Restaurant staff spend much of a shift walking between kitchen and tables. They need an indoor food delivery robot that drives itself among guests, carries food for three tables on three open trays, and tells guests and staff on a touch screen what to do.

Floors are dry, but soup gets spilt on the robot. It must notice feet, table tops and people ahead, and react to a touch at its front or rear. Staff must be able to stop it at once, even if one element of the stop circuit has failed, and push it away by hand, also when it is switched off. Its battery must be replaceable on site with the robot standing on its wheels.

The charging dock is given. Its two sprung contacts meet the robot's rear 164 and 188 mm above the floor, 14 mm to the left of the robot's centre line.

| Target | Value |
|---|---|
| Yearly volume | 3,000 |
| Works cost | €2,800 at most |
| Payload | 15 kg a tray, 45 kg in all |
| Usable area of each tray | 350 × 430 mm at least |
| Clear height over each tray | 140 mm at least |
| Speed | 1.2 m/s |
| Controlled stop from full speed, on the level | within 1 m |
| Ramp, laden | 5° |
| Threshold, laden | 10 mm |
| Aisle to pass and turn round in | 700 mm |
| Height | 1,550 mm at most |
| Mass, empty | 70 kg at most |
| Running time | 12 h at a mean draw of 65 W |
| Recharge | within 8 h |
| Hand pull backward at the rear | 150 N |
| Blow down on the stop control | 150 N |
| Push on the screen near its top | 100 N, without falling over |

---

**1. What the ramp, the stop and the shift ask**

I size the drive at the limits: 70 + 45 = 115 kg. On 5° the slope takes 98 N and rolling, at 2 %, another 23 N. Shared by two 165 mm wheels, that is 121 / 2 × 0.0825 = 5.0 N m each. At 1.2 m/s they turn at 139 rpm. Braking at 1 m/s² stops the robot in 1.2² / 2 = 0.72 m and needs 4.7 N m a wheel. A shift takes 65 × 12 = 780 Wh.

**2. Turning round in a 700 mm aisle**

Two driven wheels, 400 mm apart, stand midway along the base and steer by their speed difference. Four castors carry the corners. The farthest bumper corner is about 323 mm from the centre, so the robot turns in about 650 mm. An axle 200 mm further back would leave room for the battery, but the front corners would then sweep about 1,000 mm.

**3. Six wheels on an uneven floor**

With all six wheels rigid, a threshold under the castors would lift the driven wheels. Each driven wheel therefore hangs on a 3 mm steel swing arm, pivoted 115 mm ahead of the axle, with a spring and damper 52 mm behind it.
- The spring gives about 6.5 N/mm × 16 mm = 104 N, or 104 × 167 / 115 = 151 N at the wheel. Wheel and arm add their weight, which makes about 185 N.
- Laden, the sprung castors sink 3.5 mm and each driven wheel bears 235 N. The ramp then needs a friction of 121 / 470 = 0.26.
- Rubber stops end the travel at 5°, or 10 mm, each way.

**4. A motor that leaves room for the arm**

A geared motor would reach inward into the space of arm and damper, and adds a gearbox to pay for. A direct-drive hub motor fits inside the wheel. It gives 5.5 N m rated and 16 N m peak against the 5.0 needed.

The hub turns on two 6202 bearings. The 42CrMo4 axle has flats 12 mm apart, squeezed on to the arm by an aluminium clamp. With 320 N on the wheel and 120 N sideways at the tyre, the moment at the clamp's face is 320 × 0.037 + 120 × 0.0825 = 22 N m, which gives about 90 MPa.

**5. Three trays without a long overhang**

On a single rear column, each tray would load its root with 150 N × 0.25 m = 37.5 N m. Two side uprights share the load as 75 N a bracket. They are aluminium extrusions of 24 × 60 mm, about 1.9 kg each; the mass limit speaks against steel ones. Under each, a 4 mm steel arch straddles the wheel and takes the tower's moment to the bottom plate, so that the deck alone does not carry it.

Each tray is a PC-ABS moulding on a 2 mm aluminium carrier, held by a die-cast bracket on each side.

**6. A push on the screen**

The 14 inch screen stands above the canopy on a 5 mm steel bracket, leaning back 25° toward a standing reader. The 100 N push bends the bracket's foot with 28 N m; 28,000 / 417 mm³ is about 67 MPa in S355.

Tipping is harder. The aisle limits the footprint, so two PA6 skids under the tail, 13 mm above the floor, catch the robot as it leans. They end level with the base's rear edge. I estimate that it falls at 105 to 114 N.

**7. Battery out, robot on its wheels**

A 25.6 V, 35 Ah pack holds 896 Wh. Ninety per cent of that at 65 W lasts 12.4 h. It lies low and central. Lifting it out upward would mean removing the boards above it, so it slides out backward on a flat drawer between the rear castors, behind a hatch.

The skirts part at the robot's sides. The cover's apron has seams that run fore and aft, so each skirt draws straight off once the side discs are removed.

**8. Soup above, electronics below**

Kerbs stand round the top cover's service opening and cable ways. A foam dam rings the deck's service opening, and slots under the rear wall let spills out.  The underside stays open, which suits dry floors only.

**9. Seeing, touching and stopping**

- A lidar looks through a 240° slot. Three depth cameras look 30° up for overhangs, straight ahead, and 40° down past the trays.
- Soft TPU bumpers press on switching edges, front and rear.
- The stop button has two closed contacts. Each feeds one of two relays in series, so one failure still cuts the motor supply, at worst to a precharge resistor's trickle. Further relays short the windings, which brakes the wheels; either contact drops them, the first through a small relay of its own.
- A release button lifts the winding relays while it is held.
- Power climbs the left pillar and data the right. Motor leads leave through the hollow axles, with slack for the suspension.

**10. Where tooling pays at 3,000 a year**

- Skins and trays: moulded PC-ABS, since wells, ribs and screw bosses then come free. It asks for draft and even walls, 3 mm on large pieces.
- Plates and large brackets: laser-cut and bent. The cost aim rules out large press tools for one or two a robot.
- Small repeated brackets: blanked and bent.
- Hubs, motor covers and tray brackets: die-cast A380, machined only at fits, joint faces and threads.
- One bumper moulding serves both ends, and one arch both sides.

Bought: motor parts, bearings, dampers, castors, battery, sensors, computers, display, switches and fasteners.

**Assembly**
1. Build motors, arms and dampers; fit them and the castors to the bottom plate.
2. Add battery box, boards, lidar bracket and posts.
3. Build the deck with arches and uprights, lower it and pin the dampers.
4. Fit computer, top cover, liners, cross beam, neck bracket and canopy.
5. Build the head and close the pillars.
6. Slide in the battery; add skirts, lid, discs, trays, rear wall and shield.

**Service**
- Battery: side discs, rear skirt, hatch, drawer.
- Computer and boards: lowest tray, then the lid.
- Motor: unplug it under the lid; take off side discs, skirts and side bracket; then undo four clamp screws, reached through holes in the bottom plate.

**Check**
- Volume: the processes suit 3,000 a year.
- Works cost: not costed, so €2,800 stays open; parts, tooling and assembly must be priced before release. Gearless motors, laser-cut plates and shared mouldings serve it.
- Payload: 15 kg a tray is the design load; to be tested.
- Tray area: met; about 413 × 493 mm inside the deepest tray, with rounded corners.
- Clear height: met; 160 mm at the lowest point over the top tray.
- Speed: met on the level, 1.2 m/s at 139 rpm; at 0.9 N m an ampere that takes about 0.9 × 14.5 = 13 V, and the pack gives at least 21 V.
- Ramp: rated torque suffices, 5.5 against 5.0 N m; grip, and the skids' clearance at the ramp's foot, are to be tested.
- Stop: 0.72 m worked out; to be tested. On a wet ramp only about 0.5 m/s² is expected, which from full speed would take 1.2² / (2 × 0.5) = 1.44 m. On the ramps marked in its map the controller therefore keeps it to 0.8 m/s, for 0.64 m.
- Threshold: missed laden. The skids clear 13 − 3.5 = 9.5 mm and may graze. They must be 2 mm shallower, for 11.5 mm at rest, though the robot then leans further and may use up the thin margin of the screen push, so they wait for the ballast; on the move the castors dip more, so crossing is to be tested.
- Aisle: met, about 650 mm.
- Height: met, 1,375 mm.
- Mass: met before ballast, brakes and any larger pack are added; 57 kg is specified, and with wiring it may reach 63 kg.
- Running time: 12.4 h worked out with a new pack, but the usable 90 per cent is assumed; a measured discharge at 65 W must confirm it. The margin is only 3 %, so an aged pack falls short. Does the buyer need 12 h from an aged pack too? That takes a larger one, and so will the new brakes if their coils draw more than the 2 W that 3 % leaves.
- Recharge: not shown yet. 35 Ah at 7 A is 5 h, but a robot left on draws 52 W, or 2 A, which makes it 35 / 5 = 7 h, and the charge slows toward its end. The whole charge is to be timed; if it passes 8 h, the controller must shut the computers down at the dock.
- Dock contacts: met; strips at 164 and 188 mm, 14 mm left of centre.
- Hand pull and blow on the stop button: to be tested.
- Screen push: open, as the low estimate of 105 N is only 5 % above the 100 N asked; to be tested. At a top corner a 3 mm head plate would bear 156 MPa, against its alloy's minimum yield strength of 160. The plate is therefore 4 mm thick, for about 156 × (3/4)² = 88 MPa. Ballast low in the nose must raise the push at which it falls; how much is to be worked out with the new skids, within the 7 kg left for it, the brakes and any larger pack.
- Detection, touch and stop circuit: provided; to be tested. If only the second stop contact dropped the winding relays and it stuck, the motor supply would be cut but the robot could coast. A small relay on the first contact therefore drops the winding relays too.
- Pushing by hand: met while release is held, but missed with the pack unplugged or tripped, when the windings stay shorted and drag. Once there are brakes, their lever must be held as well, and it must also open that short.
- Battery change on its wheels: met; the 110 mm wide pack slides out backward through a box 114 mm wide inside.
- Spills: to be tested.
- Parking: missed on a ramp, as there is no holding brake. Laden at 5° it rolls on at up to 0.4 m/s, so the controller parks it on the level only. Stopped on a ramp it could run into someone, so the need to stop it at once is missed there too. Each driven wheel needs a spring-applied brake of over 98 / 2 × 0.0825 = 4.0 N m that either stop contact drops, with a hand lever to lift it for pushing, even without the pack. Its room, price and current are to be worked out.

The model below has neither the brakes nor the ballast with its shallower skids yet. I hold its release for these, for a pack to suit the brakes, and for the costing.

design.py (build123d, millimetres) builds the pieces and their assembly, and ends with product, the parts list, where each made piece names the folder of its shop programs. Its other words: bodies: what moves as one, the first standing still; joins: how the copies of a body hold; joints: a tree, each at 0 in the pose drawn; stops: copies that meet at the end of a range; loops: pins that close a linkage; rolls: how it runs on the floor; springs: their two ends; order: each copy with the way it comes from, and how far; show: about six seconds of the product at work; along: threaded on before the wire is fixed; carries: the load of its use; yearly: how many are made in a year; spec: the ratings, loads, sizes and flows of such a product; drives: what moves each axis; tools: tool points with their payload; harnesses: wires and cables with their ends, holds and runs, cut to length. Part 1 of 5:

FILE: design.py
"""Indoor tray delivery robot: two sprung hub motors, four castors, three trays, a canopy and a screen head.

It faces -y and its left is +x. Shells and frame plates share the robot's origin, on the floor between the drive wheels.
"""
import math
from bisect import bisect
from functools import cache
from itertools import accumulate

from build123d import *


SIDES = (1, -1)  # left, right
WALL = 3  # large mouldings
THIN = 2.5  # small mouldings
SEAM = 0.3  # gap between covers
DRAFT = 1.5
SHUT_OFF = 4  # draft where the halves of a mould shut on each other
ROOT, THIN_ROOT = WALL / 2, 1.2  # radius of the inside corners between walls
CLEAR = {2.2: 2.4, 3: 3.4, 3.5: 3.9, 4: 4.5, 5: 5.5, 6: 6.6}  # clearance hole for each screw
STANDOFF_HOLE = {3: 4.2, 4: 7.1}  # for self-clinching standoffs
COUNTERSINK, SUNK_HEAD = 9.4, 8.96  # for M4 to ISO 10642
CLINCH = {3: (4.2, 6.3, 1.5), 4: (5.4, 7.9, 2), 6: (8.7, 11, 4)}  # self-clinching nuts: hole, body and height
PILOT = {2.2: 1.7, 3.5: 2.7}  # pilot hole for each thread-forming screw

# Base skin. A plan is half width, half length, corner radius, radius of the bow, draft of the sides.
BASE_PLAN = (250, 279, 110, 1000, DRAFT)
RIM_PLAN = (BASE_PLAN[0], BASE_PLAN[1] - 0.5, *BASE_PLAN[2:])  # the band's ends lean in a little more than its sides
BASE_LOW, BASE_TOP = 30, 305
BASE_ROWS = [(11, BASE_LOW), (5.5, 100), (10.5, 216), (0, 222), (2.5, BASE_TOP)]  # inset from the plan, height
COVER_INSET = 8.5
COVER_SCREWS, COVER_HOLE = [(x, y) for x in (150, -150) for y in (175, -175)], 5  # the holes have room for the scatter of its shrinkage
LID, LID_Y, LID_KERB, LID_SCREWS = (252, 260, 12), 18, (2, 5), [(x, 35) for x in (116, -116)]  # service opening under the lowest tray
HUMP, HUMP_Y, HUMP_TOP = (76, 50, 8), 112, 326  # stands on the lid, under the lowest tray, and is its handle
CABLE_WAY, CABLE_KERB, EAR_SLOT, EAR_KERB = (19, 112), LID_KERB[1], (46, 6), 4  # the top cover's other openings, and the heights of their kerbs
LINER_FOOT, GASKET, GASKET_Y = BASE_TOP + 2, (4, 198, 3), 24  # foam, squeezed 33 % between each liner and the top cover
APRON_LOW, APRON_HIGH, APRON_NOTCH, APRON_X = 269, 291, (74, 96), 228  # all its seams run fore and aft, so that the front skirt slides off
SLOT_LOW, SLOT_HIGH, SLOT_APEX, LIDAR_VIEW = 187, 222, -200, 240
SLOT_ROOT_ENDS = (-68, -165)  # where the rounds inside the slot's floor and roof end
LIDAR_Y, LIDAR_D, LIDAR_HEAD_D = -204, 52, 48
LOW_WINDOW, LOW_WINDOW_Z, LOW_WINDOW_Y = (104, 70, 37), 163.5, -266  # top width, bottom width, height
HIGH_WINDOW, HIGH_WINDOW_Z, HIGH_WINDOW_Y = (85, 16), 253, -274.5
PANE = 2
LOW_WELLS = [(x, 56) for x in (30, -30)]
SLOT_WELLS = [(x, 208) for x in (90, -90)]
REAR_WELLS = [(x, 245) for x in (30, -30)]
SEAM_SCREWS = [(y, z, reach) for z, reach in ((101, 10), (243, 15)) for y in (10, -10)]  # each side of the skirts' seam, with their standoffs' lengths
BUMPER_TOP, BUMPER_T, BUMPER_END = 85, 4, (198, 222)
BUMPER_ROWS = [(11, BASE_LOW, 4), (8.5, 62, 10), (7.5, 75, 10), (6.5, 88, 5)]  # the skirt's inset, height, and how far the nose is drawn out: 6.5 ahead of the band
BUMPER_PEGS, PEG_D, BARB_D = [(x, z) for x in (-180, -80, 80, 180) for z in (42, 78)], 4, 4.8
EDGE, EDGE_Z, EDGE_SOCKET_X = (370, 10, 9.8), 68, -56  # switching edge behind the bumper's nose
DISC_D, DISC_Z, DISC_X, DISC_H = 165, 113, 244.5, 18
DISC_SCREWS, DISC_WIRE = [(0, 22), (0, -22)], (0, 48)
RING_R, RING_ARC, RING_BOARD_D, RING_BOARD_Z = (55, 66), 70, 120, 4
GATE_FLAT = 0.4  # at the bottom of disc, ring and cap: the gate's vestige lies on it, clear of its neighbour
PANEL, PANEL_T, PANEL_Z, PANEL_Y = (136, 64, 7), 2, 176, 273  # charge panel
PANEL_WELLS, STRIPS, STRIP, SWITCH_AT = [(58, 22), (-58, 22), (58, -22), (-58, -22)], [(-14, 12), (-14, -12)], (70, 10, 0.8), (39, 0)
STRIP_LEG, SWITCH_SINK = 14, 8  # the rocker stays 2 under the panel's face
SPEAKERS = [(x, 212) for x in (98, -98)]

# Pillars. A row is height, front edge (measured forward) and crown.
PILLAR_X, PILLAR_REAR, PILLAR_DOME, PILLAR_FULLNESS = 213, 80, 62, 3.5
PILLAR_ROWS = [(BASE_TOP + 0.5, 128, 38), (380, 106, 42), (500, 88, 45), (700, 80, 45), (900, 82, 44), (1000, 88, 43), (1130, 92, 41)]
PILLAR_SCREWS, PILLAR_BOSS_X = [(y, z) for y in (57, -59) for z in (400, 670, 925, 1028)], 233
LINER_SCREWS, LINER_SLOT = [(0, z) for z in (390, 750, 980)], 7  # the middle screw sets the liner's height, and all others pass through slots
UPRIGHT_X, UPRIGHT, UPRIGHT_TOP = 216, (24, 60), 1058
PORTS = [(x, y) for x in (6, -6) for y in (23.5, -23.5)]  # screw ports of the upright

# Trays
TRAY, TRAY_R, TRAY_LEVELS = (420, 500), 90, (330, 611, 868)
TRAY_RIM, DEEP_RIM, TRAY_LIP, TRAY_FLOOR, TRAY_SEAT, CARRIER_T, MAT_T = 22, 44, 2, 11, 5, 2, 1
BRACKET, BRACKET_LUG, BRACKET_SET, BRACKET_THREAD = (40, 300, 12), (10.5, 44, 23), 6, 8
KEEL_T, KEEL = 4, (38, 130)  # the bracket's outer wall is as deep as its lug past the first length, and runs out at the second
BRACKET_POCKETS = [(19, 17, 7, -11.5), (39, 4, 6, -11)]  # width, height, depth and level: they core the lug out to four bosses
BRACKET_SCREWS, BRACKET_DOWELS = ([(y, z) for y in (15, -15)] for z in (-17.5, -5))
BRACKET_SLIP = 4.1  # the upright's holes for those dowels, with room for the scatter of two jigs
TRAY_SCREWS = [(-24, y) for y in (120, -120)]
BAY_SENSORS, BAY_SENSOR_Y = (545, 805, 995), -57  # heights of the tray lamps and cameras
# Each tray camera sees from 5 to 95 degrees below level, and 80 fore and aft: all of its tray, and not the lamp opposite.
TRAY_CAMERA_X, TRAY_CAMERA_DIP, TRAY_CAMERA_BARREL = -210.5, 50, 14
BEZEL, BEZEL_WINDOW, BEZEL_RISE = (38, 33, 1.5), (30, 25), 8

# Rear wall, grip and shield
STRAP_X, STRAP_Z, STRAP_PITCH, STRAP_W = UPRIGHT_X - THIN - 0.1, 470, 100, 16  # straps from the wall's wings to the uprights
WING_STRAPS, WING_SPACER = (560, 785, 1010), (8, 4.3, 5)  # heights of the same straps to the shield's wings
STRAP_SCREWS = [(0, z) for z in (STRAP_Z, *WING_STRAPS)]
CABIN_PLAN = (STRAP_X + WALL, 255, 92, None, 1)
WALL_EDGE = [(85, 424), (212, 457), (300, 535)]  # distance from the middle of the back, height of the top edge
WALL_WELLS = [(x, 317) for x in (104, 80, -80, -104)]
SCUPPERS, SCUPPER = (140, 45, -45, -140), (24, 2.5)  # spills run out under the wall
GRIP, GRIP_SCREWS = (165, 46, 32), [(x, 401) for x in (72, -72)]
HAND_HOLE, HAND_HOLE_Z, WALL_RIB_Z, WALL_RIB = (100, 24), 395, 420, 19
SHIELD_T, SHIELD_TOP, SHIELD_LAP, SHIELD_NOTCH = 3, 1104, 18, (62, 86, 463)
SHIELD_LOW_SCREWS, SHIELD_HIGH_SCREWS = [(x, 417) for x in (106, -106)], [(x, 1088) for x in (32, -32)]

# Canopy
CANOPY_FRONT, CANOPY_REAR = (213, 235, 100, 900, 0), (213, 252, 90, None, 0)
CANOPY_LOW, CANOPY_SPLIT, CANOPY_TOP, SHOULDER = 1054, 1064, 1173, 38
COVE_X, COVE_R, COVE_H, COVE_L = PILLAR_X - 1, 35, 14, 156  # the blend from the canopy's underside into each pillar
HOOD_LINE = [(-250, 1095), (-185, 1107), (-40, 1157), (90, CANOPY_TOP)]
HOOD_SCREWS = [(s * x, y, z) for s in SIDES for x, y, z in [(112, -160, 1096), (150, -55, 1134), (150, 185, 1154)]]
PAN_SCREWS = [(160, 0), (-160, 0), (0, 205), (0, -80)]
HEADLIGHT_AT, HEADLIGHT_TURN = (156, -217, 1069), 27
HEADLIGHT = [(-37, -5), (-32, -9), (29, -8), (34, -5), (33, 13), (20, 5)]
HEADLAMP_DEEP, LENS_GATE = 16, (31.7, 10.4)  # the lamp board behind the lens, and the pip beside it that the lens is fed through
STOP_AT, SKY_CAMERA_AT = (-85, 150), (0, 125)
NECK, NECK_Y = (180, 86, 36), -146
NECK_LIP_R = 0.5  # blunts the cover's edge where it runs out on the back of the head

# Head
HEAD, HEAD_R, HEAD_AT, HEAD_TILT, FRAME_DEPTH = (333, 245, 38), 25, (0, -153, 1264), 25, 8
LIT = (309, 174)  # 14 inch, 16:9
HEAD_SCREWS, HEAD_BOSS_Z, KEYHOLE = [(x, y) for y in (106, -106) for x in (125, -125)], -14, 6  # the lower two hang in keyholes
HEAD_CAMERA_AT, MIC_AT, MIC_PITCH = (-68, 106), (45, 106), 20
NECK_SCREWS, HEAD_CABLE_HOLES = [(x, y) for x in (30, -30) for y in (-4, -68)], [(x, -62) for x in (65, -65)]
HEAD_COMPUTER, HEAD_COMPUTER_Y = (170, 70, 17), 42
HEAD_PLATE_T, HEAD_BACK_SCREWS, HEAD_BACK_HOLE = 4, [(x, 71) for x in (93, -93)], 5  # the screws hold the shell to the plate, which carries a push on the screen

# Chassis
PLATE_T, SHEET_T, LIGHT_T = 4, 3, 2
PLATE_TOP, DECK_Z = BASE_LOW + PLATE_T, 265
DECK_TOP = DECK_Z + PLATE_T
TAB_Y, SENSOR_WALL_Y, BULKHEAD_Y, SHELF_Z = 260, -135, 244, 151
PLATE_TAB, EDGE_BREAK = 44, 0.3  # half width of the bottom plate's tab; chamfer on the edges that a hand meets there, left undrawn
POSTS, POST_D = [(s * x, y) for s in SIDES for x, y in [(92, -121), (172, 100), (68, 156)]], 14
SENSOR_FEET, SENSOR_DOWELS, SENSOR_TOPS = ([(s * x, -149) for s in SIDES] for x in (22, 36, 85))
BULKHEAD_TOPS = [(x, 229) for x in (35, -35)]
DECK_OPENING, DAM = (218, 250, 5), (6, 6)  # every board lifts out through it; width and height of the foam dam round it
SKIDS, SKID = [(x, 250) for x in (48, -48)], (26, 58, 17)  # 13 above the floor, they land when a push on the screen tilts the robot back
SKID_HOLES, SKID_RELIEF = (-16, 2), (12, 1)  # along the skid; behind the plate's edge its rim steps down, clear of skirt and bumper
SKID_SCREWS = [(x, y + at) for x, y in SKIDS for at in SKID_HOLES]
EARS = [(x, BULKHEAD_Y - LIGHT_T) for x in (92, -92)]  # where the bulkhead rises through deck and cover
SIDE_BRACKET_X, SIDE_BRACKET_W, SIDE_BRACKET_SCREWS = 235, 35, [(222, y) for y in (7, -7)]
ARCH_X, ARCH_R, ARCH_Z, ARCH_LEG, ARCH_KNEE, ARCH_WIRE_Z = 208, 90, 94, 28, 138, 212  # the arch that carries each upright over its wheel
ARCH_FEET = [(191, s * (ARCH_R + ARCH_LEG / 2)) for s in SIDES]
GROMMETS, GROMMET_HOLE = [(s * 223, y) for s in SIDES for y in (46, -46)], 25
BATTERY, BATTERY_PAD, PAD_FREE = (110, 240, 104), 5, 7  # the foam is squeezed 29 %
DRAWER_W, DRAWER_T, DRAWER_TAIL, TONGUE = 88, 4, 262, (30, 10)  # the battery slides out backward on it, between the rear castors
BATTERY_Z = PLATE_TOP + DRAWER_T
PACK_SCREWS = [(x, y) for x in (32, -32) for y in (95, -95)]
BOX_X, BOX_END, BOX_TOP = BATTERY[0] / 2 + 2, -BATTERY[1] / 2 - BATTERY_PAD, BATTERY_Z + BATTERY[2] + 7  # inside of its sides and end, and its upper face
BOX_SCREWS = [(s * 71, y) for s in SIDES for y in (95, -95)]
HATCH_Y, HATCH_FEET, HATCH_TOPS = BULKHEAD_Y + LIGHT_T, [(x, 255) for x in (16, -16)], [(x, 133) for x in (71, -71)]
BOARD_TRAY_SCREWS = [(0, y) for y in (85, 0, -85)]
BEAM_T, SPINE_T, SPINE_W, SPINE_FRONT, SPINE_REAR = 10, 5, 100, -156, 246
SPINE_Z = UPRIGHT_TOP + BEAM_T
BEAM_NOTCH, NOTCH_LOW, NOTCH_HIGH = 112, UPRIGHT_TOP - 0.5, SPINE_Z + 19  # in each side of the canopy
SPINE_SCREWS = [(x, y) for x in (36, -36) for y in (18, -18)]
COMPUTER, COMPUTER_Y = (120, 84, 26), -38
COMPUTER_PLATE, COMPUTER_PLATE_SCREWS = (244, 44), [(x, COMPUTER_Y + y) for x in (116, -116) for y in (14, -14)]
DEPTH_CAMERA, CAMERA_PITCH, CAMERA_PORT, CAMERA_SEAT = (84, 24, 22), 36, 33, 50
# Each depth camera sees 29 degrees above and below its axis: the low one looks up at overhangs, the high one ahead, and the top one down past the trays' rims.
LOW_CAMERA, TOP_CAMERA, HIGH_CAMERA_Y = (-256.5, 153, 30), (-215, 1052, -40), -269  # y, z and the axis's rise
CAMERA_BRACKET_Z, CAMERA_BRACKET_SCREWS = 1080, [(x, 1093) for x in (14, -14)]
MODULE_PITCH, MODULE_STAND = 22, 5  # small camera modules

# Castors
CASTORS, CASTOR_TURN = [(x, y) for y in (-197, 197) for x in (136, -136)], 28
CASTOR_D, CASTOR_W, CASTOR_H, CASTOR_TRAIL, CASTOR_PLATE, CASTOR_PITCH, CASTOR_ROOM = 64, 22, 115, 20, 56, 42, 58  # the wheel sweeps a radius of 53.5
CASTOR_PIVOT, CASTOR_SWING = (-20, 44), 12  # of the sprung link: 8.6 of travel
CASTOR_FEET = [(u, v) for u in (73, -73) for v in (18, -18)]

# Suspension
# Empty, each drive wheel bears 185 N and each castor rests on its stop with 60 N; with 45 kg the frame sinks 3.5 mm, and they bear 235 and 145 N.
WHEEL_D, WHEEL_W, TRACK = 165, 44, 400
AXLE_Z, AXLE_D, AXLE_FLATS, AXLE_BORE = WHEEL_D / 2, 15, 12, 7.5
ARM_X, ARM_W, ARM_TAIL, ARM_SWING = 143, 50, 80, 5
ARM_TOP = AXLE_Z - AXLE_FLATS / 2
PIVOT_Y, PIVOT_Z, PIVOT_D, BUSH_D, FORK_W = -115, 56, 10, 12, 59
PIVOT_FEET = [(x, 0) for x in (13, -13)]
CLAMP, CLAMP_GROOVE, CLAMP_GAP, CLAMP_SCREWS = (40, 44, 20), AXLE_D, 0.5, [(x, y) for x in (9.5, -9.5) for y in (15, -15)]
ACCESS_HOLE = 11  # in the bottom plate, under each clamp screw
DOWEL, DOWEL_SLIP, DOWELS = (4, 12), 4.05, [(0, y) for y in (15, -15)]
STOP_Y, STOP_D, STOP_BORE, STOP_PIN_D, DROOP_STOP, BUMP_STOP, STOP_PIN_L = -50, 18, 9.6, 10, 33.3, 5, 54
DAMPER_Y, CLEVIS_W, CLEVIS_EYE, CLEVIS_SCREWS, EYE_D, CLEVIS_BORE = 52, 30, 19, [(0, y) for y in (17, -17)], 8, 8.05
EYE_LOW, EYE_HIGH = ARM_TOP + CLEVIS_EYE, DECK_Z - CLEVIS_EYE
SPRING_D, SPRING_WIRE, SPRING_SEAT, SPRING_FITTED, SPRING_FREE, DAMPER_D = 35, 3.5, 30, 85, 101, 24
SPRING_COILS, SPRING_SPIGOT, PRELOAD_RING, PRELOAD_PITCH = 7.5, SPRING_D - 2 * SPRING_WIRE - 0.5, (38, 8), 1.5

# Hub motor, along its axis outward from the wheel's middle plane
HUB_R, HUB_BORE_R, HUB_MOUTH, HUB_FLOOR, HUB_FACE, HUB_LIP_R = 63, 57, -19, 20.5, 24, 66
STACK, STATOR_R, SLOTS, MAGNETS = (-11, 14), 50.5, 27, 30
BEARING, OUTER_BEARING, INNER_BEARING, BOSS_R, RELIEF_R = (15, 35, 11), 8.5, -27, 21.5, 14.5  # 6202
BEARING_SEAT, END_FLOAT, SHIM = BEARING[1] - 0.02, 0.2, (21, 1)  # N7, for an outer ring that turns; shoulders keep both bearings in
COVER_T, COVER_BACK, SPIGOT, MOTOR_SCREW_R, HUB_THREAD = 3, -30, 3, 60, 8
AXLE_END, FLAT_END, COLLAR_D, SEAT_D, SEAT_START, KEY, KEY_AT, KEY_DEPTH = -84, -31, 20, 17, -4, (10, 4), 1.5, 2.5
AXLE_STOP, SEAT_END = ARM_X + CLAMP[0] / 2 - TRACK / 2, OUTER_BEARING - SHIM[1] - 0.2  # the upper flat ends in a shoulder that butts on the clamp
LEAD_Z, LEAD_ANGLE, LEAD_HOLE = -18, 40, 7  # the slanted cable hole, from where it meets the axis
LEAD_SPOT, LEAD_SPOT_AT = 8, 10  # the spot face that its drill starts on, and how far up the hole that lies

# Boards: size, place as x, y, and screw holes
PCB, STANDOFF_L = 1.6, 8
BOARD_Z = BOX_TOP + STANDOFF_L
DRIVER, DRIVER_AT = (100, 94), (58, -59)
POWER, POWER_AT, MAIN_FUSE_AT = (100, 150), (58, 66), (-6, 62)
CONTROL, CONTROL_AT = (100, 100), (-58, 60)
BRIDGE, BRIDGE_AT = (80, 50), (0, 68)
BOARD_EDGE = 5  # from a board's edges to its screws
LAMP, LAMP_HOLES, LAMP_STAND = (52, 14), [(-21, 0), (9, 0)], 8
RESISTOR, RESISTOR_AT, RESISTOR_PITCH, RESISTOR_FOOT = (65, 48, 24), (100, 192), (35, 37), 3.5  # brake resistor, under the deck

# Power button and brake release button on the hood, from their data sheet
BUTTONS, BUTTON_D, BUTTON_RIM, BUTTON_DEEP, BUTTON_CAP, BUTTON_TRAVEL = [(-150, 140), (-40, 150)], 16, (18, 1.5), 20, 12, 1.5

# Loudspeaker, from its data sheet
SPK_W = 52  # frame's width, both ways
SPK_DEEP = 32  # depth behind the flange
SPK_CUT = 48  # cut-out
SPK_PITCH = 42  # between the screw holes, both ways
SPK_HOLE = 3.4  # screw hole
SPK_TRAY = 18  # basket depth
SPK_MAG = 40  # magnet diameter
SPK_MAG_T = 8  # magnet thickness
SPK_MAG_ID = 20  # magnet's hole
SPK_PLATE = 3  # thickness of each steel plate at the magnet

# Main switch, from its data sheet
ROCKER_L = 31  # rim length, in front of the panel
ROCKER_W = 25  # rim width
ROCKER_RIM = 2.2  # rim thickness
ROCKER_CUT_L = 28.5  # cut-out length
ROCKER_CUT_W = 22  # cut-out width
ROCKER_PANEL_MIN = 0.8  # thinnest panel
ROCKER_PANEL_MAX = 3  # thickest panel
ROCKER_DEPTH = 17  # body depth behind the panel's front, without the tabs
ROCKER_TILT = 8  # tilt of the rocker to either side
ROCKER_TAB_W = 6.3  # width of the push-on tabs
ROCKER_TAB_L = 9  # length of the tabs
ROCKER_TABS = [[0, 0], [10, 0]]  # tabs' places, x and y

# Stop button, from its data sheet
ESTOP_D = 22  # threaded body in the hole
ESTOP_COLLAR = 29.5  # collar diameter
ESTOP_COLLAR_H = 11  # collar height
ESTOP_HEAD = 40  # mushroom head diameter
ESTOP_HEAD_H = 19  # head height
ESTOP_RISE = 39  # head's top above the panel, without a key
ESTOP_TRAVEL = 5  # travel to the latch
ESTOP_KEY_D = 0  # lock barrel in the head, 0 for twist release
ESTOP_PANEL = 2  # panel thickness that it is drawn for
ESTOP_MAX_PANEL = 5  # thickest panel
ESTOP_NUT = 29  # fixing ring diameter
ESTOP_NUT_H = 6  # fixing ring height
ESTOP_DEEP = 47  # depth behind the panel's front, without solder tabs
ESTOP_BLOCK_W = 10  # width of one contact block
ESTOP_BLOCK_L = 38  # length of the contact blocks
ESTOP_BLOCKS = 2  # contact blocks side by side
ESTOP_SCREW = 5.5  # head of a terminal screw, turned from behind (0: solder tabs)
ESTOP_TERM_W = 0  # solder tab's width (0: screw terminals)
ESTOP_TERM_T = 0  # solder tab's thickness
ESTOP_TERM_L = 0  # solder tab's length


# ---------------------------------------------------------------- modelling helpers

UP = (Align.CENTER, Align.CENTER, Align.MIN)
DOWN = (Align.CENTER, Align.CENTER, Align.MAX)
CUT, KEEP = Mode.SUBTRACT, Mode.INTERSECT


def tan(degrees):
    return math.tan(math.radians(degrees))


def polar(r, degrees, centre=(0, 0)):
    return centre[0] + r * math.cos(math.radians(degrees)), centre[1] + r * math.sin(math.radians(degrees))


def level(z):
    return Plane.XY.offset(z)


def front(y):
    """The sketch plane (x, z) at y; it extrudes forward."""
    return Plane.XZ.offset(-y)


def flank(x):
    """The sketch plane (y, z) at x; it extrudes to the left."""
    return Plane.YZ.offset(x)


def block(x0, x1, y0, y1, z0, z1):
    return Solid.make_box(abs(x1 - x0), abs(y1 - y0), abs(z1 - z0), Plane((min(x0, x1), min(y0, y1), min(z0, z1))))


def peg(start, end, d, draft=0.0):
    """A round boss or hole, d across at its start, that widens by draft toward its end."""
    way = Vector(end) - Vector(start)
    plane = Plane(start, z_dir=way)
    return Solid.make_cone(d / 2, d / 2 + way.length * tan(draft), way.length, plane) if draft else Solid.make_cylinder(d / 2, way.length, plane)


def boss(start, end, screw):
    """A cored boss for a thread-forming screw, from its mouth into the wall."""
    return peg(start, end, 2 * screw + 0.4, 1) - peg(start, end, PILOT[screw] + 0.1, -0.5)


def outline(plane, points, r=0.0):
    """A sketch of a polygon with rounded corners."""
    with BuildSketch(plane) as sketch:
        with BuildLine():
            Polyline(*points, close=True)
        make_face()
        if r:
            fillet(sketch.vertices(), r)
    return sketch.sketch


def pad(plane, w, h, r, at=(0, 0)):
    """A sketch of a rounded rectangle."""
    with BuildSketch(plane) as sketch:
        with Locations(at):
            RectangleRounded(w, h, r)
    return sketch.sketch


def tub(plane, w, h, r, depth, draft=DRAFT, at=(0, 0)):
    """A rounded block that narrows by its draft away from the plane."""
    lean = abs(depth) * tan(draft)
    with BuildPart() as part:
        loft([pad(plane, w, h, r, at), pad(plane.offset(depth), w - 2 * lean, h - 2 * lean, r - lean, at)], ruled=True)
    return part.part


def edges_at(part, z):
    """The edges that lie level at a height."""
    return part.edges().filter_by(lambda e: all(abs((e @ t).Z - z) < 0.01 for t in (0, 0.5, 1)))


def rib(start, end, root, tip, thick=1.7, draft=1):
    """A drafted rib between two points of the plan, from the height of its root to that of its tip."""
    way = Vector(*end) - Vector(*start)
    across = way.normalized().cross(Vector(0, 0, 1))
    thin = thick / 2 - abs(tip - root) * tan(draft)
    corners = [Vector(*start, z) + across * w for w, z in [(-thick / 2, root), (thick / 2, root), (thin, tip), (-thin, tip)]]
    return Solid.extrude(Face(Wire.make_polygon(corners)), way)


def bent(plane, points, t, r=None):
    """A sketch of sheet t thick whose middle runs through points, bent to the inside radius r (t, if left out)."""
    points = [Vector(*p) for p in points]
    ways = [(b - a).normalized() for a, b in zip(points, points[1:])]
    pairs = list(zip([ways[0], *ways], [*ways, ways[-1]]))
    mitres = [Vector(0, 0, 1).cross(a + b) * (t / 2 / (1 + a.dot(b))) for a, b in pairs]
    with BuildSketch(plane) as sketch:
        with BuildLine():
            Polyline(*[p + m for p, m in zip(points, mitres)], *[p - m for p, m in zip(points, mitres)][::-1], close=True)
        make_face()
        for p, m, (a, b) in list(zip(points, mitres, pairs))[1:-1]:
            inward = m * math.copysign(1, a.cross(b).Z)
            for corner, radius in ((p + inward, r or t), (p - inward, (r or t) + t)):
                fillet(sketch.vertices().sort_by_distance(corner)[0], radius)
    return sketch.sketch


def corner_of(plan):
    """The centre of a plan's corner, and the angle that half of its bow takes."""
    half_w, half_l, corner, bow, draft = plan
    a = math.radians(draft)
    if not bow:
        return (half_w - corner / math.cos(a) - (half_l - corner) * tan(draft), half_l - corner), 0
    spread = math.degrees(math.asin((half_w * math.cos(a) - corner + (bow - half_l) * math.sin(a)) / (bow - corner))) - draft
    return polar(bow - corner, 90 - spread, (0, half_l - bow)), spread


def plan_face(z, inset, rear=None, fore=None):
    """A sketch at height z of the rear half of one plan and the front half of another, drawn in by inset."""
    with BuildSketch(level(z)) as sketch:
        for plan, way in ((rear, 1), (fore, -1)):
            if plan:
                half_w, half_l, corner, bow, draft = plan
                centre, spread = corner_of(plan)
                arc = [polar(corner - inset, a, centre) for a in (draft, 45, 90 - spread)]
                waist = half_w - inset / math.cos(math.radians(draft))
                ends = [(s * arc[2][0], way * arc[2][1]) for s in SIDES]
                with BuildLine():
                    for s in SIDES:
                        Line((s * waist, 0), (s * arc[0][0], way * arc[0][1]))
                        ThreePointArc(*[(s * x, way * y) for x, y in arc])
                    ThreePointArc(ends[0], (0, way * (half_l - inset)), ends[1]) if bow else Line(*ends)
                    Line((waist, 0), (-waist, 0))
                make_face()
    return sketch.sketch


def arch(x, y0, y1, z0, z1, n):
    """A section across X: a flat side from y0 to y1 at z0, and a superellipse of fullness n up to z1, with draft."""
    y, half, high = (y0 + y1) / 2, (y1 - y0) / 2, z1 - z0
    lean = tan(2 * DRAFT) * high
    turns = [k * math.pi / 400 for k in range(401)]
    rise = [abs(math.sin(t)) ** (2 / n) if 0 < k < 400 else 0 for k, t in enumerate(turns)]
    fine = [Vector(x, y + (half - lean * r) * math.copysign(abs(math.cos(t)) ** (2 / n), math.cos(t)), z0 + high * r) for t, r in zip(turns, rise)]
    run = [0, *accumulate((b - a).length for a, b in zip(fine, fine[1:]))]
    spots = [(bisect(run, s := run[-1] * k / 12) - 1, s) for k in range(1, 12)]
    points = [fine[0], *(fine[i] + (fine[i + 1] - fine[i]) * ((s - run[i]) / (run[i + 1] - run[i])) for i, s in spots), fine[-1]]
    ways = [Vector(0, -lean, way * high).normalized() * (run[-1] / 12) for way in (1, -1)]
    return Wire([Edge.make_spline(points, ways, parameters=list(range(13)), scale=False), Edge.make_line(fine[-1], fine[0])])


def even(rows, count=40):
    """Rows at even steps, on curves that pass through the given ones and never overshoot them."""
    steps = [math.hypot(b[0] - a[0], 4 * max(abs(v - u) for u, v in zip(a[1:5], b[1:5]))) for a, b in zip(rows, rows[1:])]
    rates = [[(v - u) / h for u, v in zip(a, b)] for a, b, h in zip(rows, rows[1:], steps)]
    slopes = [rates[0], *([2 * p * q / (p + q) if p * q > 0 else 0 for p, q in zip(a, b)] for a, b in zip(rates, rates[1:])), rates[-1]]
    out = []
    for i in range(count):
        s, k = i * sum(steps) / (count - 1), 0
        while k < len(steps) - 1 and s > steps[k]:
            s, k = s - steps[k], k + 1
        t, h = s / steps[k], steps[k]
        out.append([(1 + 2 * t) * (1 - t) ** 2 * a + t * (1 - t) ** 2 * h * p + t * t * (3 - 2 * t) * b + t * t * (t - 1) * h * q
                    for a, b, p, q in zip(rows[k], rows[k + 1], slopes[k], slopes[k + 1])])
    return out


def board_holes(size, at=(0, 0)):
    return [(at[0] + i * (size[0] / 2 - BOARD_EDGE), at[1] + k * (size[1] / 2 - BOARD_EDGE)) for i in SIDES for k in SIDES]


def facing(at, out, x=None):
    """The place at a point whose z points along out."""
    return Location(Plane(at, x_dir=x, z_dir=out))


HEAD_PLACE = Pos(*HEAD_AT) * Rot(90 - HEAD_TILT, 0, 0)
PANEL_PLACE = facing((0, PANEL_Y, PANEL_Z), (0, 1, 0), (-1, 0, 0))
DISC_PLACES = [facing((s * DISC_X, 0, DISC_Z), (s, 0, 0), (0, s, 0)) for s in SIDES]
STRAP_PLACES = [Pos(s * STRAP_X, 0, z) * Rot(0, 0, s * CABIN_PLAN[4]) * facing((0, 0, 0), (-s, 0, 0), (0, 1, 0)) for z in (STRAP_Z, *WING_STRAPS) for s in SIDES]
WALL_STRAP_PLACES, WING_STRAP_PLACES = STRAP_PLACES[:2], STRAP_PLACES[2:]
TRAY_CAMERA_PLACES = [Pos(TRAY_CAMERA_X, BAY_SENSOR_Y, z) * Rot(0, TRAY_CAMERA_DIP, 0) * facing((0, 0, 0), (1, 0, 0), (0, 1, 0)) for z in BAY_SENSORS]
WHEEL_PLACES = [facing((s * TRACK / 2, 0, AXLE_Z), (s, 0, 0), (0, s, 0)) for s in SIDES]
HEADLIGHT_PLACES = [Pos(s * HEADLIGHT_AT[0], *HEADLIGHT_AT[1:]) * Rot(0, 0, s * HEADLIGHT_TURN) * Rot(90, 0, 0) for s in SIDES]
CASTOR_PLACES = [Pos(x, y) * Rot(0, 0, -math.copysign(CASTOR_TURN, x * y)) for x, y in CASTORS]
LOW_CAMERA_PLACE, TOP_CAMERA_PLACE = (facing((0, y, z), (0, *polar(1, 180 - rise)), (s, 0, 0)) for s, (y, z, rise) in zip(SIDES, (LOW_CAMERA, TOP_CAMERA)))
UPRIGHT_PORTS = [(s * (UPRIGHT_X + UPRIGHT[0] / 2 + x), y) for s in SIDES for x, y in PORTS]
BOARD_POSTS = [*(p for s in SIDES for p in board_holes(DRIVER, (s * DRIVER_AT[0], DRIVER_AT[1]))), *board_holes(POWER, POWER_AT), *board_holes(CONTROL, CONTROL_AT)]
COMPUTER_SCREWS = board_holes(COMPUTER, (0, COMPUTER_Y))
HEAD_COMPUTER_SCREWS = board_holes(HEAD_COMPUTER, (0, HEAD_COMPUTER_Y))
LAMP_MIDDLE = (LAMP_HOLES[0][0] + LAMP_HOLES[1][0]) / 2


# ---------------------------------------------------------------- the skin
# Each *_body(d) is the solid that lies d inside the outer surface: a shell is body(0) less body(wall).

@cache
def base_half(d):
    """The rear half of the base: a bellied skirt, an overhanging band and a rolled top edge."""
    lifts, plans = (0, 0, d / 2, d / 2, -d), [BASE_PLAN] * 4 + [RIM_PLAN]
    sections = [plan_face(z + lift, inset + d, plan) for (inset, z), lift, plan in zip(BASE_ROWS, lifts, plans)]
    with BuildPart() as half:
        loft(sections, ruled=True)
        rims = half.edges().filter_by(lambda e: e.center().Y > 1 and e.bounding_box().size.Z < 0.1).group_by(Axis.Z, tol_digits=1)
        for rim, radius in ((rims[4], 9 - d), (rims[3], 4 - d), (rims[2], ROOT + max(d, 0)), (rims[1], 95 - d)):
            fillet(half.edges().filter_by(lambda e: e.center().Y > 1 and abs(e.center().Z - rim[0].center().Z) < 0.01), radius)
    return half.part


def low_window(y, grow, rise=0):
    top, bottom, high = (v / 2 for v in LOW_WINDOW)
    corners = [(top + grow, high + min(grow, 1) + max(grow - 8, rise)), (bottom + grow, -high - grow * 0.6)]
    return outline(front(y), [(s * x, LOW_WINDOW_Z + z) for s in SIDES for x, z in corners[::s]], 8)


def high_window(y, grow):
    return pad(front(y), HIGH_WINDOW[0] + 2 * grow, HIGH_WINDOW[1] + 2 * grow, 7 + grow, (0, HIGH_WINDOW_Z))


def wells(spots, y, d):
    """Screw wells along y whose floors bear on a bracket at y."""
    way = math.copysign(1, y)
    return [peg((x, y + way * (WALL - d), z), (x, way * 300, z), 9 + 2 * d * THIN / WALL, 1) for x, z in spots]


def well_holes(spots, y):
    return [peg((x, y, z), (x, y + math.copysign(WALL, y), z), CLEAR[4]) for x, z in spots]


def shelf_root(shelf, end):
    """The round in the corner where a shelf meets the skirt's inner face, from the front back to y = end; it is sunk a little into both."""
    plane, sink = Plane(shelf), 0.03
    room = base_half(WALL - sink).rotate(Axis.Z, 180).split(plane.offset(-sink)).split(front(end + 1))
    stock = base_half(WALL - 1).rotate(Axis.Z, 180).split(plane.offset(-sink / 2)).split(plane.offset(WALL), Keep.BOTTOM).split(front(end))
    return stock - room.fillet(ROOT, [e for e in room.edges() if plane.contains(e @ 0.5, 2 * sink) and e.center().Y < end])


@cache
def front_body(d):
    sweep_back = tan(LIDAR_VIEW / 2 - 90)
    apex = SLOT_APEX + d * math.hypot(1, sweep_back)
    close_in = 280 * tan(0.7)
    with BuildPart() as body:
        add(base_half(d), rotation=(0, 0, 180))
        with BuildPart(mode=CUT) as slot:  # lidar slot
            extrude(outline(level(150), [(0, apex), (300, apex + 300 * sweep_back), (300, -300), (-300, -300), (-300, apex + 300 * sweep_back)]), amount=100, dir=(0, 0, 1))
            extrude(outline(flank(0), [(-300, SLOT_LOW - d - 0.4), (-20, SLOT_LOW - d + close_in), (-20, SLOT_HIGH + d - close_in), (-300, SLOT_HIGH + d - 0.1)]), amount=300, both=True, mode=KEEP)
            fillet(slot.edges().filter_by(lambda e: abs(abs(e.center().X) - 150) < 1), ROOT + d)
        if d == WALL:  # rounds behind the slot's lips
            shelves = slot.faces().sort_by(SortBy.AREA)[-2:].sort_by(Axis.Z)
            add([shelf_root(shelf, end) for shelf, end in zip(shelves, SLOT_ROOT_ENDS)], mode=CUT)
        loft([low_window(LOW_WINDOW_Y + d, SEAM + 1.4 * d, d), low_window(LOW_WINDOW_Y - 7, 8 + 1.4 * d)], mode=CUT)
        loft([high_window(HIGH_WINDOW_Y + d, SEAM + 0.4 * d), high_window(HIGH_WINDOW_Y - 6, 8 + 1.6 * d)], mode=CUT)
        add(wells(LOW_WELLS, -TAB_Y, d) + wells(SLOT_WELLS, SENSOR_WALL_Y, d), mode=CUT)
    return body.part


@cache
def rear_body(d):
    with BuildPart() as body:
        add(base_half(d))
        add(wells(LOW_WELLS, HATCH_Y, d) + wells(REAR_WELLS, BULKHEAD_Y, d), mode=CUT)
        if d == WALL:  # roots of the wells
            fillet(body.edges(Select.LAST).filter_by(lambda e: e.is_closed and e.center().Y > TAB_Y), ROOT)
    return body.part


@cache
def cover_zone(gap):
    """The part of the base's skin that is the black top cover and its apron."""
    inner, outer = APRON_NOTCH
    edge = [(APRON_X + 1 + gap, 320), (APRON_X - 1 + gap, APRON_LOW - gap), (outer - gap / 2, APRON_LOW - gap), (inner - gap / 2, APRON_HIGH - gap)]
    with BuildPart() as zone:
        extrude(outline(front(-180), [(s * x, z) for s in SIDES for x, z in edge[::s]], 10), amount=140, dir=(0, -1, 0))
        extrude(plan_face(APRON_HIGH + 2, COVER_INSET - gap, BASE_PLAN, BASE_PLAN), amount=20, dir=(0, 0, 1))
    return zone.part


def skirt_cuts(way):
    """What both skirts leave free: the seam, the top cover, the side discs' screws and wire, the bumper's pegs and its switch's socket."""
    notches = [peg((-260, 0, DISC_Z + z), (260, 0, DISC_Z + z), d) for (_, z), d in [*((p, 10) for p in DISC_SCREWS), (DISC_WIRE, 13)]]
    holes = [peg((x, way * 240, z), (x, way * 290, z), PEG_D) for x, z in BUMPER_PEGS]
    holes.append(peg((way * EDGE_SOCKET_X, way * 240, EDGE_Z), (way * EDGE_SOCKET_X, way * 290, EDGE_Z), 10))
    return [block(-300, 300, -SEAM, SEAM, 0, 400), cover_zone(SEAM), notches, holes]


@cache
def front_skirt_blank():
    with BuildPart() as skirt:
        add(front_body(0))
        add(front_body(WALL), mode=CUT)
        for cut in [*skirt_cuts(-1), well_holes(LOW_WELLS, -TAB_Y) + well_holes(SLOT_WELLS, SENSOR_WALL_Y)]:
            add(cut, mode=CUT)
        extrude(pad(level(SLOT_LOW - 6), LIDAR_D + 3, 100, LIDAR_D / 2, (0, LIDAR_Y + 22)), amount=SLOT_HIGH - SLOT_LOW + 4, mode=CUT)
        extrude(low_window(LOW_WINDOW_Y + 6, -3), amount=10, dir=(0, -1, 0), mode=CUT)
        extrude(high_window(HIGH_WINDOW_Y + 6, -3), amount=10, mode=CUT)
    return skirt.part


@cache
def rear_skirt_blank():
    with BuildPart() as skirt:
        add(rear_body(0))
        add(rear_body(WALL), mode=CUT)
        for cut in [*skirt_cuts(1), well_holes(LOW_WELLS, HATCH_Y) + well_holes(REAR_WELLS, BULKHEAD_Y)]:
            add(cut, mode=CUT)
        with BuildSketch(front(290)):
            with Locations((0, PANEL_Z)):
                RectangleRounded(PANEL[0] + 1, PANEL[1] + 1, 10.5)
            with Locations(*[(x, z + dz) for x, z in SPEAKERS for dz in (-21, -13, -5, 16, 24)]):
                SlotOverall(48, 3.5)  # speaker grilles, which also vent the base
        extrude(amount=38, mode=CUT)
    return skirt.part


def seam_holes():
    return [peg((-BASE_PLAN[0] - 1, y, z), (BASE_PLAN[0] + 1, y, z), CLEAR[4]) for y, z, _ in SEAM_SCREWS]


@cache
def make_front_skirt():
    with BuildPart() as skirt:
        add(front_skirt_blank())
        add(seam_holes(), mode=CUT)
    return skirt.part


@cache
def make_rear_skirt():
    with BuildPart() as skirt:
        add(rear_skirt_blank())
        add(seam_holes(), mode=CUT)
    return skirt.part


def cover_wells(d, spots=COVER_SCREWS, top=BASE_TOP + 1):
    """Screw wells whose floors stand on the deck."""
    return [peg((x, y, DECK_TOP + WALL - d), (x, y, top), 9 + 2 * d * THIN / WALL, 1) for x, y in spots]


def lid_zone(grow, z0, z1, draft=DRAFT):
    """The service opening, grown all round, from one height to another."""
    w, l, r = LID
    return tub(level(z0), w + 2 * grow, l + 2 * grow, r + grow, z1 - z0, draft, (0, LID_Y))


def lid_opening():
    return lid_zone(0, BASE_TOP + LID_KERB[1], BASE_TOP - 15, SHUT_OFF)


def cover_ways(grow, low):
    """The ways for the cables beside each upright and for the bulkhead's ears, grown all round, from the tops of their kerbs down to a height."""
    ways = [*((CABLE_WAY, CABLE_KERB, (s * (UPRIGHT_X + UPRIGHT[0] / 2), 0)) for s in SIDES), *((EAR_SLOT, EAR_KERB, at) for at in EARS)]
    return [tub(level(BASE_TOP + high), w + 2 * grow, l + 2 * grow, 1.5 + grow, low - BASE_TOP - high, -DRAFT, at) for (w, l), high, at in ways]


@cache
def top_body(d):
    with BuildPart() as body:
        add(base_half(d))
        mirror(about=Plane.XZ)
        add(cover_wells(d), mode=CUT)
    return body.part


@cache
def make_top_cover():
    with BuildPart() as cover:
        add(top_body(0))
        add(top_body(WALL), mode=CUT)
        add(cover_zone(0) + cover_wells(WALL + 1), mode=KEEP)
        add([peg((x, y, DECK_TOP), (x, y, DECK_TOP + WALL), COVER_HOLE) for x, y in COVER_SCREWS], mode=CUT)
        add([rib((-200, y), (200, y), BASE_TOP - 2, BASE_TOP - 12) for y in (-210, -125, 0, 160, 210)])
        add([rib((x, -230), (x, 230), BASE_TOP - 2, BASE_TOP - 11) for x in (-135, 0, 135)])
        add([lid_zone(LID_KERB[0], BASE_TOP - 1, BASE_TOP + LID_KERB[1]), *cover_ways(1.8, BASE_TOP - 1)])  # kerbs keep spills out
        add([lid_opening(), *cover_ways(0, BASE_TOP - 15)], mode=CUT)
        with BuildSketch(level(BASE_TOP - 15)):  # notches that hug the uprights
            with Locations(*[(s * (UPRIGHT_X + UPRIGHT[0]), 0) for s in SIDES]):
                RectangleRounded(2 * UPRIGHT[0] + 1, UPRIGHT[1] + 1, 0.5)
        extrude(amount=25, mode=CUT)
    return cover.part


@cache
def make_liner_gasket():
    with BuildPart() as gasket:
        extrude(pad(Plane.XY, *GASKET[:2], 1), amount=GASKET[2])
    return gasket.part


LID_TOP = BASE_TOP + LID_KERB[1] + 0.5 + THIN


@cache
def lid_body(d):
    with BuildPart() as body:
        add(lid_zone(LID_KERB[0] + SEAM + THIN - d, BASE_TOP, LID_TOP - d))
        fillet(body.edges().group_by(Axis.Z)[-1], WALL - d)
        add(tub(level(BASE_TOP), HUMP[0] - 2 * d, HUMP[1] - 2 * d, HUMP[2] - d, HUMP_TOP - BASE_TOP - d, at=(0, HUMP_Y)))
        fillet(body.edges().group_by(Axis.Z)[-1], WALL - d)
        fillet(edges_at(body, LID_TOP - d).filter_by(lambda e: math.dist(tuple(e.center())[:2], (0, HUMP_Y)) < HUMP[0] and e.length < HUMP[0]), THIN_ROOT + d)
        add(cover_wells(d * WALL / THIN, LID_SCREWS, LID_TOP), mode=CUT)
    return body.part


@cache
def make_service_lid():
    with BuildPart() as lid:
        add(lid_body(0))
        add(lid_body(THIN), mode=CUT)
        add(cover_wells(WALL, LID_SCREWS, LID_TOP - 1))
        fillet(edges_at(lid, LID_TOP - THIN).filter_by(lambda e: e.is_closed), THIN_ROOT)
        add(cover_wells(0, LID_SCREWS, LID_TOP), mode=CUT)
        add([peg((x, y, DECK_TOP), (x, y, DECK_TOP + WALL), CLEAR[4]) for x, y in LID_SCREWS], mode=CUT)
    return lid.part


def bumper_zone(d=0):
    low, high = (y + d for y in BUMPER_END)
    foot, top = BASE_LOW - 50, BUMPER_TOP - d
    with BuildPart() as zone:
        extrude(outline(flank(0), [(low, foot), (low, top - 26), (high, top - 1), (330, top + 1 - d), (330, foot)], 14 - d), amount=300, both=True)
    return zone.part


@cache
def bumper_body(d):
    with BuildPart() as body:
        loft([Pos(0, nose) * plan_face(z, inset - BUMPER_T + d, BASE_PLAN) for inset, z, nose in BUMPER_ROWS], ruled=True)
    return body.part


def skirt_inside(x, z):
    """The y of the rear skirt's inner face."""
    return max(at.Y for at, _ in base_half(WALL).find_intersection_points(Axis((x, 0, z), (0, 1, 0))))


@cache
def make_bumper():
    """A hollow skin that stands on the skirt with its rim, and gives on to the switching edge."""
    with BuildPart() as bumper:
        add(bumper_body(0))
        add(bumper_zone(), mode=KEEP)
        add(bumper_body(THIN) & bumper_zone(THIN) & block(-300, 300, 0, 330, BASE_LOW + THIN, 100), mode=CUT)
        add(base_half(-0.05), mode=CUT)
        with BuildPart():  # barbed pegs that snap through the skirt, and slide in it
            for x, z in BUMPER_PEGS:
                y = skirt_inside(abs(x) + BARB_D / 2, z) - 0.2
                add(peg((x, y, z), (x, 290, z), PEG_D - 0.1) + peg((x, y, z), (x, y - WALL, z), BARB_D, -15))
            add(bumper_body(THIN / 2), mode=KEEP)
        add(wells(LOW_WELLS, TAB_Y, 0), mode=CUT)  # the skirt comes off with the bumper on it
    return bumper.part


@cache
def edge_socket():
    return EDGE_SOCKET_X, round(skirt_inside(EDGE_SOCKET_X, EDGE_Z)) - 4, EDGE_Z


@cache
def make_switching_edge():
    length, width, high = EDGE
    x, y, z = edge_socket()
    with BuildPart() as edge:
        add(base_half(-high))
        add(block(-length / 2, length / 2, 200, 300, z - width / 2, z + width / 2), mode=KEEP)
        add(base_half(-0.02), mode=CUT)
        add(block(x - 3.7, x + 3.7, y, y + 10, z - 2.9, z + 2.9))  # socket
    return edge.part


@cache
def make_low_window():
    with BuildPart() as pane:
        extrude(low_window(LOW_WINDOW_Y, 0), amount=PANE, dir=(0, -1, 0))
    return pane.part


@cache
def make_high_window():
    with BuildPart() as pane:
        extrude(high_window(HIGH_WINDOW_Y, 0), amount=PANE)
    return pane.part


def light_arcs(gap, z):
    """The two sectors of a side disc's rim that are lit."""
    reach = DISC_D * tan(RING_ARC / 2) + gap
    return [outline(level(z), [(s * 20, -20 * tan(RING_ARC / 2) - gap), (s * DISC_D, -reach), (s * DISC_D, reach), (s * 20, 20 * tan(RING_ARC / 2) + gap)]) for s in SIDES]

@cache
def disc_body(d):
    rim, bore, top = DISC_D / 2, RING_R[1] + SEAM, DISC_H - 3
    with BuildPart() as body:
        with BuildSketch(Plane.XZ) as profile:
            Polygon((0, -8), (rim + 0.5 - d, -8), (rim - 3 - d, top - d), (bore + 0.5 + d, top - d), (bore + d, THIN - d), (0, THIN - d), align=None)
            fillet(profile.vertices().group_by(Axis.Y)[-1].sort_by(Axis.X)[-1], 8 - d)
            fillet(profile.vertices().sort_by_distance((bore + d, THIN - d))[0], THIN_ROOT + d)
            if d:
                fillet(profile.vertices().sort_by_distance((bore + d, top - d))[0], THIN_ROOT)
        revolve(axis=Axis.Z)
    return body.part


@cache
def make_side_disc():
    with BuildPart() as disc:
        add(disc_body(0))
        add(disc_body(THIN), mode=CUT)
        add([DISC_PLACES[0].inverse() * Rot(0, 0, a) * base_half(-0.05) & block(-99, 99, -99, 99, -20, -0.5) for a in (0, 180)], mode=CUT)
        for low, high in zip(light_arcs(SEAM, THIN), light_arcs(2 * SEAM, DISC_H)):
            loft([low, high], mode=CUT)
        for x, y in DISC_SCREWS:
            add(peg((x, y, RING_BOARD_Z), (x, y, 1), 9, 1))
            add(peg((x, y, SIDE_BRACKET_X - DISC_X), (x, y, 1), 9, 1))
            add(peg((x, y, 1), (x, y, 10), CLEAR[3], 1) + peg((x, y, 1), (x, y, -10), CLEAR[3], 1), mode=CUT)
        with Locations(DISC_WIRE):
            Hole(6)
        with Locations(*[(y, z - DISC_Z) for y, z, _ in SEAM_SCREWS[:2]]):  # round the heads of the skirts' screws
            Hole(5)
        split(bisect_by=front(GATE_FLAT - DISC_D / 2), keep=Keep.BOTTOM)
    return disc.part


def light_dome(d):
    """The solid d under the lit arcs' surface, which carries on the disc's rim."""
    rim = DISC_D / 2
    with BuildPart() as dome:
        with BuildSketch(Plane.XZ) as profile:
            Polygon((0, THIN), (rim - 1 - d, THIN), (rim - 3 - d, DISC_H - 2.5 - d), (RING_R[1] - 2, DISC_H - 1.5 - d), (RING_R[1] - 2.1, DISC_H - 4), (0, DISC_H - 4), align=None)
            fillet(profile.vertices().sort_by(Axis.X)[-2], 8 - d)
        revolve(axis=Axis.Z)
    return dome.part


@cache
def make_light_ring():
    inner, outer = RING_R
    with BuildPart() as ring:
        add(light_dome(0))
        add(light_dome(2), mode=CUT)
        with BuildPart(mode=KEEP):
            for low, high in zip(light_arcs(0.1, 0), light_arcs(-0.2, DISC_H)):
                loft([low, high])
        revolve(outline(Plane.XZ, [(inner - 3, DISC_H - 5), (outer, DISC_H - 4), (outer - 0.2, DISC_H - 1.3), (inner, DISC_H - 1), (inner, DISC_H - 3), (inner - 3, DISC_H - 3)]), Axis.Z)
        split(bisect_by=front(GATE_FLAT - outer), keep=Keep.BOTTOM)
    return ring.part


def cap_wells(d):
    return [peg((x, y, RING_BOARD_Z + PCB + 2 - d), (x, y, DISC_H + 2), 8.6 + 2 * d, 1) for x, y in DISC_SCREWS]


@cache
def make_disc_cap():
    r = RING_R[0] - 0.2
    with BuildPart() as cap:
        with Locations((0, 0, DISC_H)):
            Cylinder(r, WALL, align=DOWN)
        fillet(cap.edges().group_by(Axis.Z)[-1], 1)
        split(bisect_by=front(GATE_FLAT - r), keep=Keep.BOTTOM)
        add([well & block(-r, r, -r, r, 0, DISC_H - 1) for well in cap_wells(2)])
        add(cap_wells(0), mode=CUT)
        with Locations(*DISC_SCREWS):
            Hole(CLEAR[3] / 2)
    return cap.part


@cache
def panel_body(d):
    with BuildPart() as body:
        add(tub(level(-PANEL[2]), PANEL[0] - 2 * d, PANEL[1] - 2 * d, 10 - d, PANEL[2] - d))
        fillet(body.edges().group_by(Axis.Z)[-1], 1.5 * PANEL_T - d)
    return body.part


def panel_wells(d):
    return [peg((x, y, BULKHEAD_Y - PANEL_Y + PANEL_T - d), (x, y, -d / 2), 6.6 + 1.7 * d, 0.7) for x, y in PANEL_WELLS]


def switch_well(d):
    with BuildPart() as well:
        add(tub(level(-SWITCH_SINK - d), ROCKER_W + 2 + 2 * d, ROCKER_L + 2 + 2 * d, 2 + d, SWITCH_SINK + d / 2, -DRAFT, SWITCH_AT))
        fillet(well.edges().group_by(Axis.Z)[0], 0.8 + d)  # clear of the rocker's rim
    return well.part


@cache
def make_charge_panel():
    with BuildPart() as panel:
        add(panel_body(0))
        add(panel_body(PANEL_T), mode=CUT)
        add([*panel_wells(PANEL_T), switch_well(PANEL_T)])
        add([*panel_wells(0), switch_well(0)], mode=CUT)
        add([boss((s * MODULE_PITCH / 2, 0, -THIN - MODULE_STAND), (s * MODULE_PITCH / 2, 0, -1), 2.2) for s in SIDES])
        with BuildSketch(level(1)):
            Circle(4.25)  # the camera that finds the dock
            with Locations(SWITCH_AT):
                Rectangle(ROCKER_CUT_W, ROCKER_CUT_L + 0.2)  # cut-out of a 31 x 25 rocker switch
            with Locations(*[(x + s * (STRIP[0] - STRIP[2]) / 2, y) for x, y in STRIPS for s in SIDES]):
                Rectangle(STRIP[2] + 1.7, 6.25)
        extrude(amount=-SWITCH_SINK - 5, mode=CUT)
        with Locations(*PANEL_WELLS):
            Hole(CLEAR[3] / 2)
    return panel.part


@cache
def pillar_body(d):
    """The left pillar. Inner bodies run on past its flat side and its foot."""
    sink = 1 if d else 0
    rows = [(z, d - PILLAR_REAR, fore - d, -sink, crown - d, PILLAR_FULLNESS) for z, fore, crown in PILLAR_ROWS]
    top, y0, y1, _, crown, n = rows.pop()
    middle, half = (y0 + y1) / 2, (y1 - y0) / 2
    for f in (1, 0.99, 0.97, 0.93, 0.87, 0.8, 0.7, 0.6, 0.5, 0.4, 0.3, 0.2, 0.12):
        rows.append((top - PILLAR_DOME + (PILLAR_DOME - d) * math.sqrt(1 - f * f), middle - half * f, middle + half * f, -sink, crown * f, n))
    rows[0] = (rows[0][0] - sink, *rows[0][1:])
    plane = Plane((PILLAR_X, 0, 0), (0, 0, 1), (1, 0, 0))
    return Solid.make_loft([plane * arch(*row) for row in even(rows)])


@cache
def make_left_pillar_cover():
    with BuildPart() as cover:
        add(pillar_body(0))
        add(pillar_body(WALL), mode=CUT)
        with BuildPart():
            add([boss((PILLAR_BOSS_X, y, z), (262, y, z), 3.5) for y, z in PILLAR_SCREWS])
            add(pillar_body(WALL / 2), mode=KEEP)
    return cover.part


@cache
def make_right_pillar_cover():
    with BuildPart() as cover:
        mirror(make_left_pillar_cover(), Plane.YZ)
    return cover.part


def liner_wells(d):
    return [peg((PILLAR_BOSS_X - 2 + d, y, z), (UPRIGHT_X - (1 if d else 4), y, z), 7.6 + 2 * d, 1) for y, z in PILLAR_SCREWS]


@cache
def liner_blank():
    with BuildPart() as liner:
        add(pillar_body(WALL + SEAM))
        add(block(UPRIGHT_X - THIN, UPRIGHT_X, -200, 200, LINER_FOOT, 1200), mode=KEEP)
        add(liner_wells(2))
        add(liner_wells(0), mode=CUT)
        with BuildSketch(flank(200)):
            with Locations(*PILLAR_SCREWS):
                Circle(CLEAR[3.5] / 2)
            with Locations(LINER_SCREWS[1]):
                Circle(CLEAR[4] / 2)
            with Locations(*LINER_SCREWS[::2], *STRAP_SCREWS):
                SlotOverall(LINER_SLOT, CLEAR[4], rotation=90)
            with Locations(*[(0, z - BRACKET_LUG[2] / 2 - 0.5) for z in TRAY_LEVELS]):
                RectangleRounded(BRACKET_LUG[1] + 1, BRACKET_LUG[2] + 2, 1)
            with Locations((0, SPINE_Z + 4)):  # cross beam and cables
                RectangleRounded(BEAM_NOTCH, 30, 4)
        extrude(amount=50, mode=CUT)
    return liner.part


@cache
def make_left_liner():
    with BuildPart() as liner:
        add(liner_blank())
        for z in BAY_SENSORS:  # tray lamps
            add([boss((UPRIGHT_X + LAMP_STAND, BAY_SENSOR_Y, z - u + LAMP_MIDDLE), (UPRIGHT_X - 1, BAY_SENSOR_Y, z - u + LAMP_MIDDLE), 2.2) for u, _ in LAMP_HOLES])
            extrude(pad(flank(200), 8, 19, 3, (BAY_SENSOR_Y, z)), amount=20, mode=CUT)
    return liner.part


@cache
def make_right_liner():
    with BuildPart() as liner:
        mirror(liner_blank(), Plane.YZ)
        for z in BAY_SENSORS:  # tray cameras
            extrude(pad(flank(-220), *BEZEL_WINDOW, 2, (BAY_SENSOR_Y, z + BEZEL_RISE)), amount=20, mode=CUT)
    return liner.part


BEZEL_SEAT = Plane(TRAY_CAMERA_PLACES[0].inverse() * facing((THIN - UPRIGHT_X, BAY_SENSOR_Y, BAY_SENSORS[0] + BEZEL_RISE), (1, 0, 0), (0, 1, 0)))


@cache
def make_camera_bezel():
    """A flange that lies on the liner, with a slanted hood round the lens and two bosses behind; z is the camera's axis, from the lens."""
    with BuildPart() as bezel:
        add(peg((0, 0, 0), (0, 0, -TRAY_CAMERA_BARREL), 11.5, 2))
        split(bisect_by=BEZEL_SEAT.offset(BEZEL[2] / 2))
        with BuildPart():
            add([boss((s * MODULE_PITCH / 2, 0, -TRAY_CAMERA_BARREL), (s * MODULE_PITCH / 2, 0, 0), 2.2) for s in SIDES])
            split(bisect_by=BEZEL_SEAT.offset(BEZEL[2] / 2), keep=Keep.BOTTOM)
        extrude(pad(BEZEL_SEAT, *BEZEL[:2], 4), amount=BEZEL[2], dir=BEZEL_SEAT.z_dir)
        add(peg((0, 0, 8), (0, 0, -TRAY_CAMERA_BARREL), 8.2, 0.7), mode=CUT)
    return bezel.part


@cache
def make_lamp_diffuser():
    with BuildPart() as diffuser:
        extrude(pad(Plane.XY, 16, 24, 3), amount=PANE)
    return diffuser.part


TRAY_WELLS = [(s * (UPRIGHT_X + x), y) for s in SIDES for x, y in TRAY_SCREWS]


def tray(rim):
    w, l = TRAY
    under = TRAY_FLOOR - WALL
    lip = rim * tan(1) + TRAY_LIP
    with BuildPart() as part:
        add(tub(Plane.XY, w, l, TRAY_R, rim, 1))
        with BuildPart(mode=CUT) as dish:
            add(tub(level(rim), w - 2 * lip, l - 2 * lip, TRAY_R - lip, TRAY_FLOOR - rim, 1))
            fillet(dish.edges().group_by(Axis.Z)[0], 2)
        with BuildPart(mode=CUT) as hollow:
            add(tub(Plane.XY, w - 2 * THIN, l - 2 * THIN, TRAY_R - THIN, under))
            fillet(hollow.edges().group_by(Axis.Z)[-1], THIN_ROOT)
        fillet(part.edges().group_by(Axis.Z)[-1], 0.9)
        add([rib((-x, y), (x, y), under + 0.5, CARRIER_T) for x, y in [(190, -200), (204, -140), (204, -70), (204, 0), (204, 70), (204, 140), (190, 200)]])
        add([rib((x, -240), (x, 240), under + 0.5, CARRIER_T) for x in (-140, -70, 0, 70, 140)])
        add([peg((*at, CARRIER_T), (*at, under + 0.5), 13, 1) for at in TRAY_WELLS])  # screw wells under the mat
        add([peg((*at, TRAY_SEAT), (*at, TRAY_FLOOR), 8.6, 1) + peg((*at, 0), (*at, TRAY_SEAT), CLEAR[4]) for at in TRAY_WELLS], mode=CUT)
    return part.part


@cache
def make_tray():
    return tray(TRAY_RIM)


@cache
def make_deep_tray():
    return tray(DEEP_RIM)
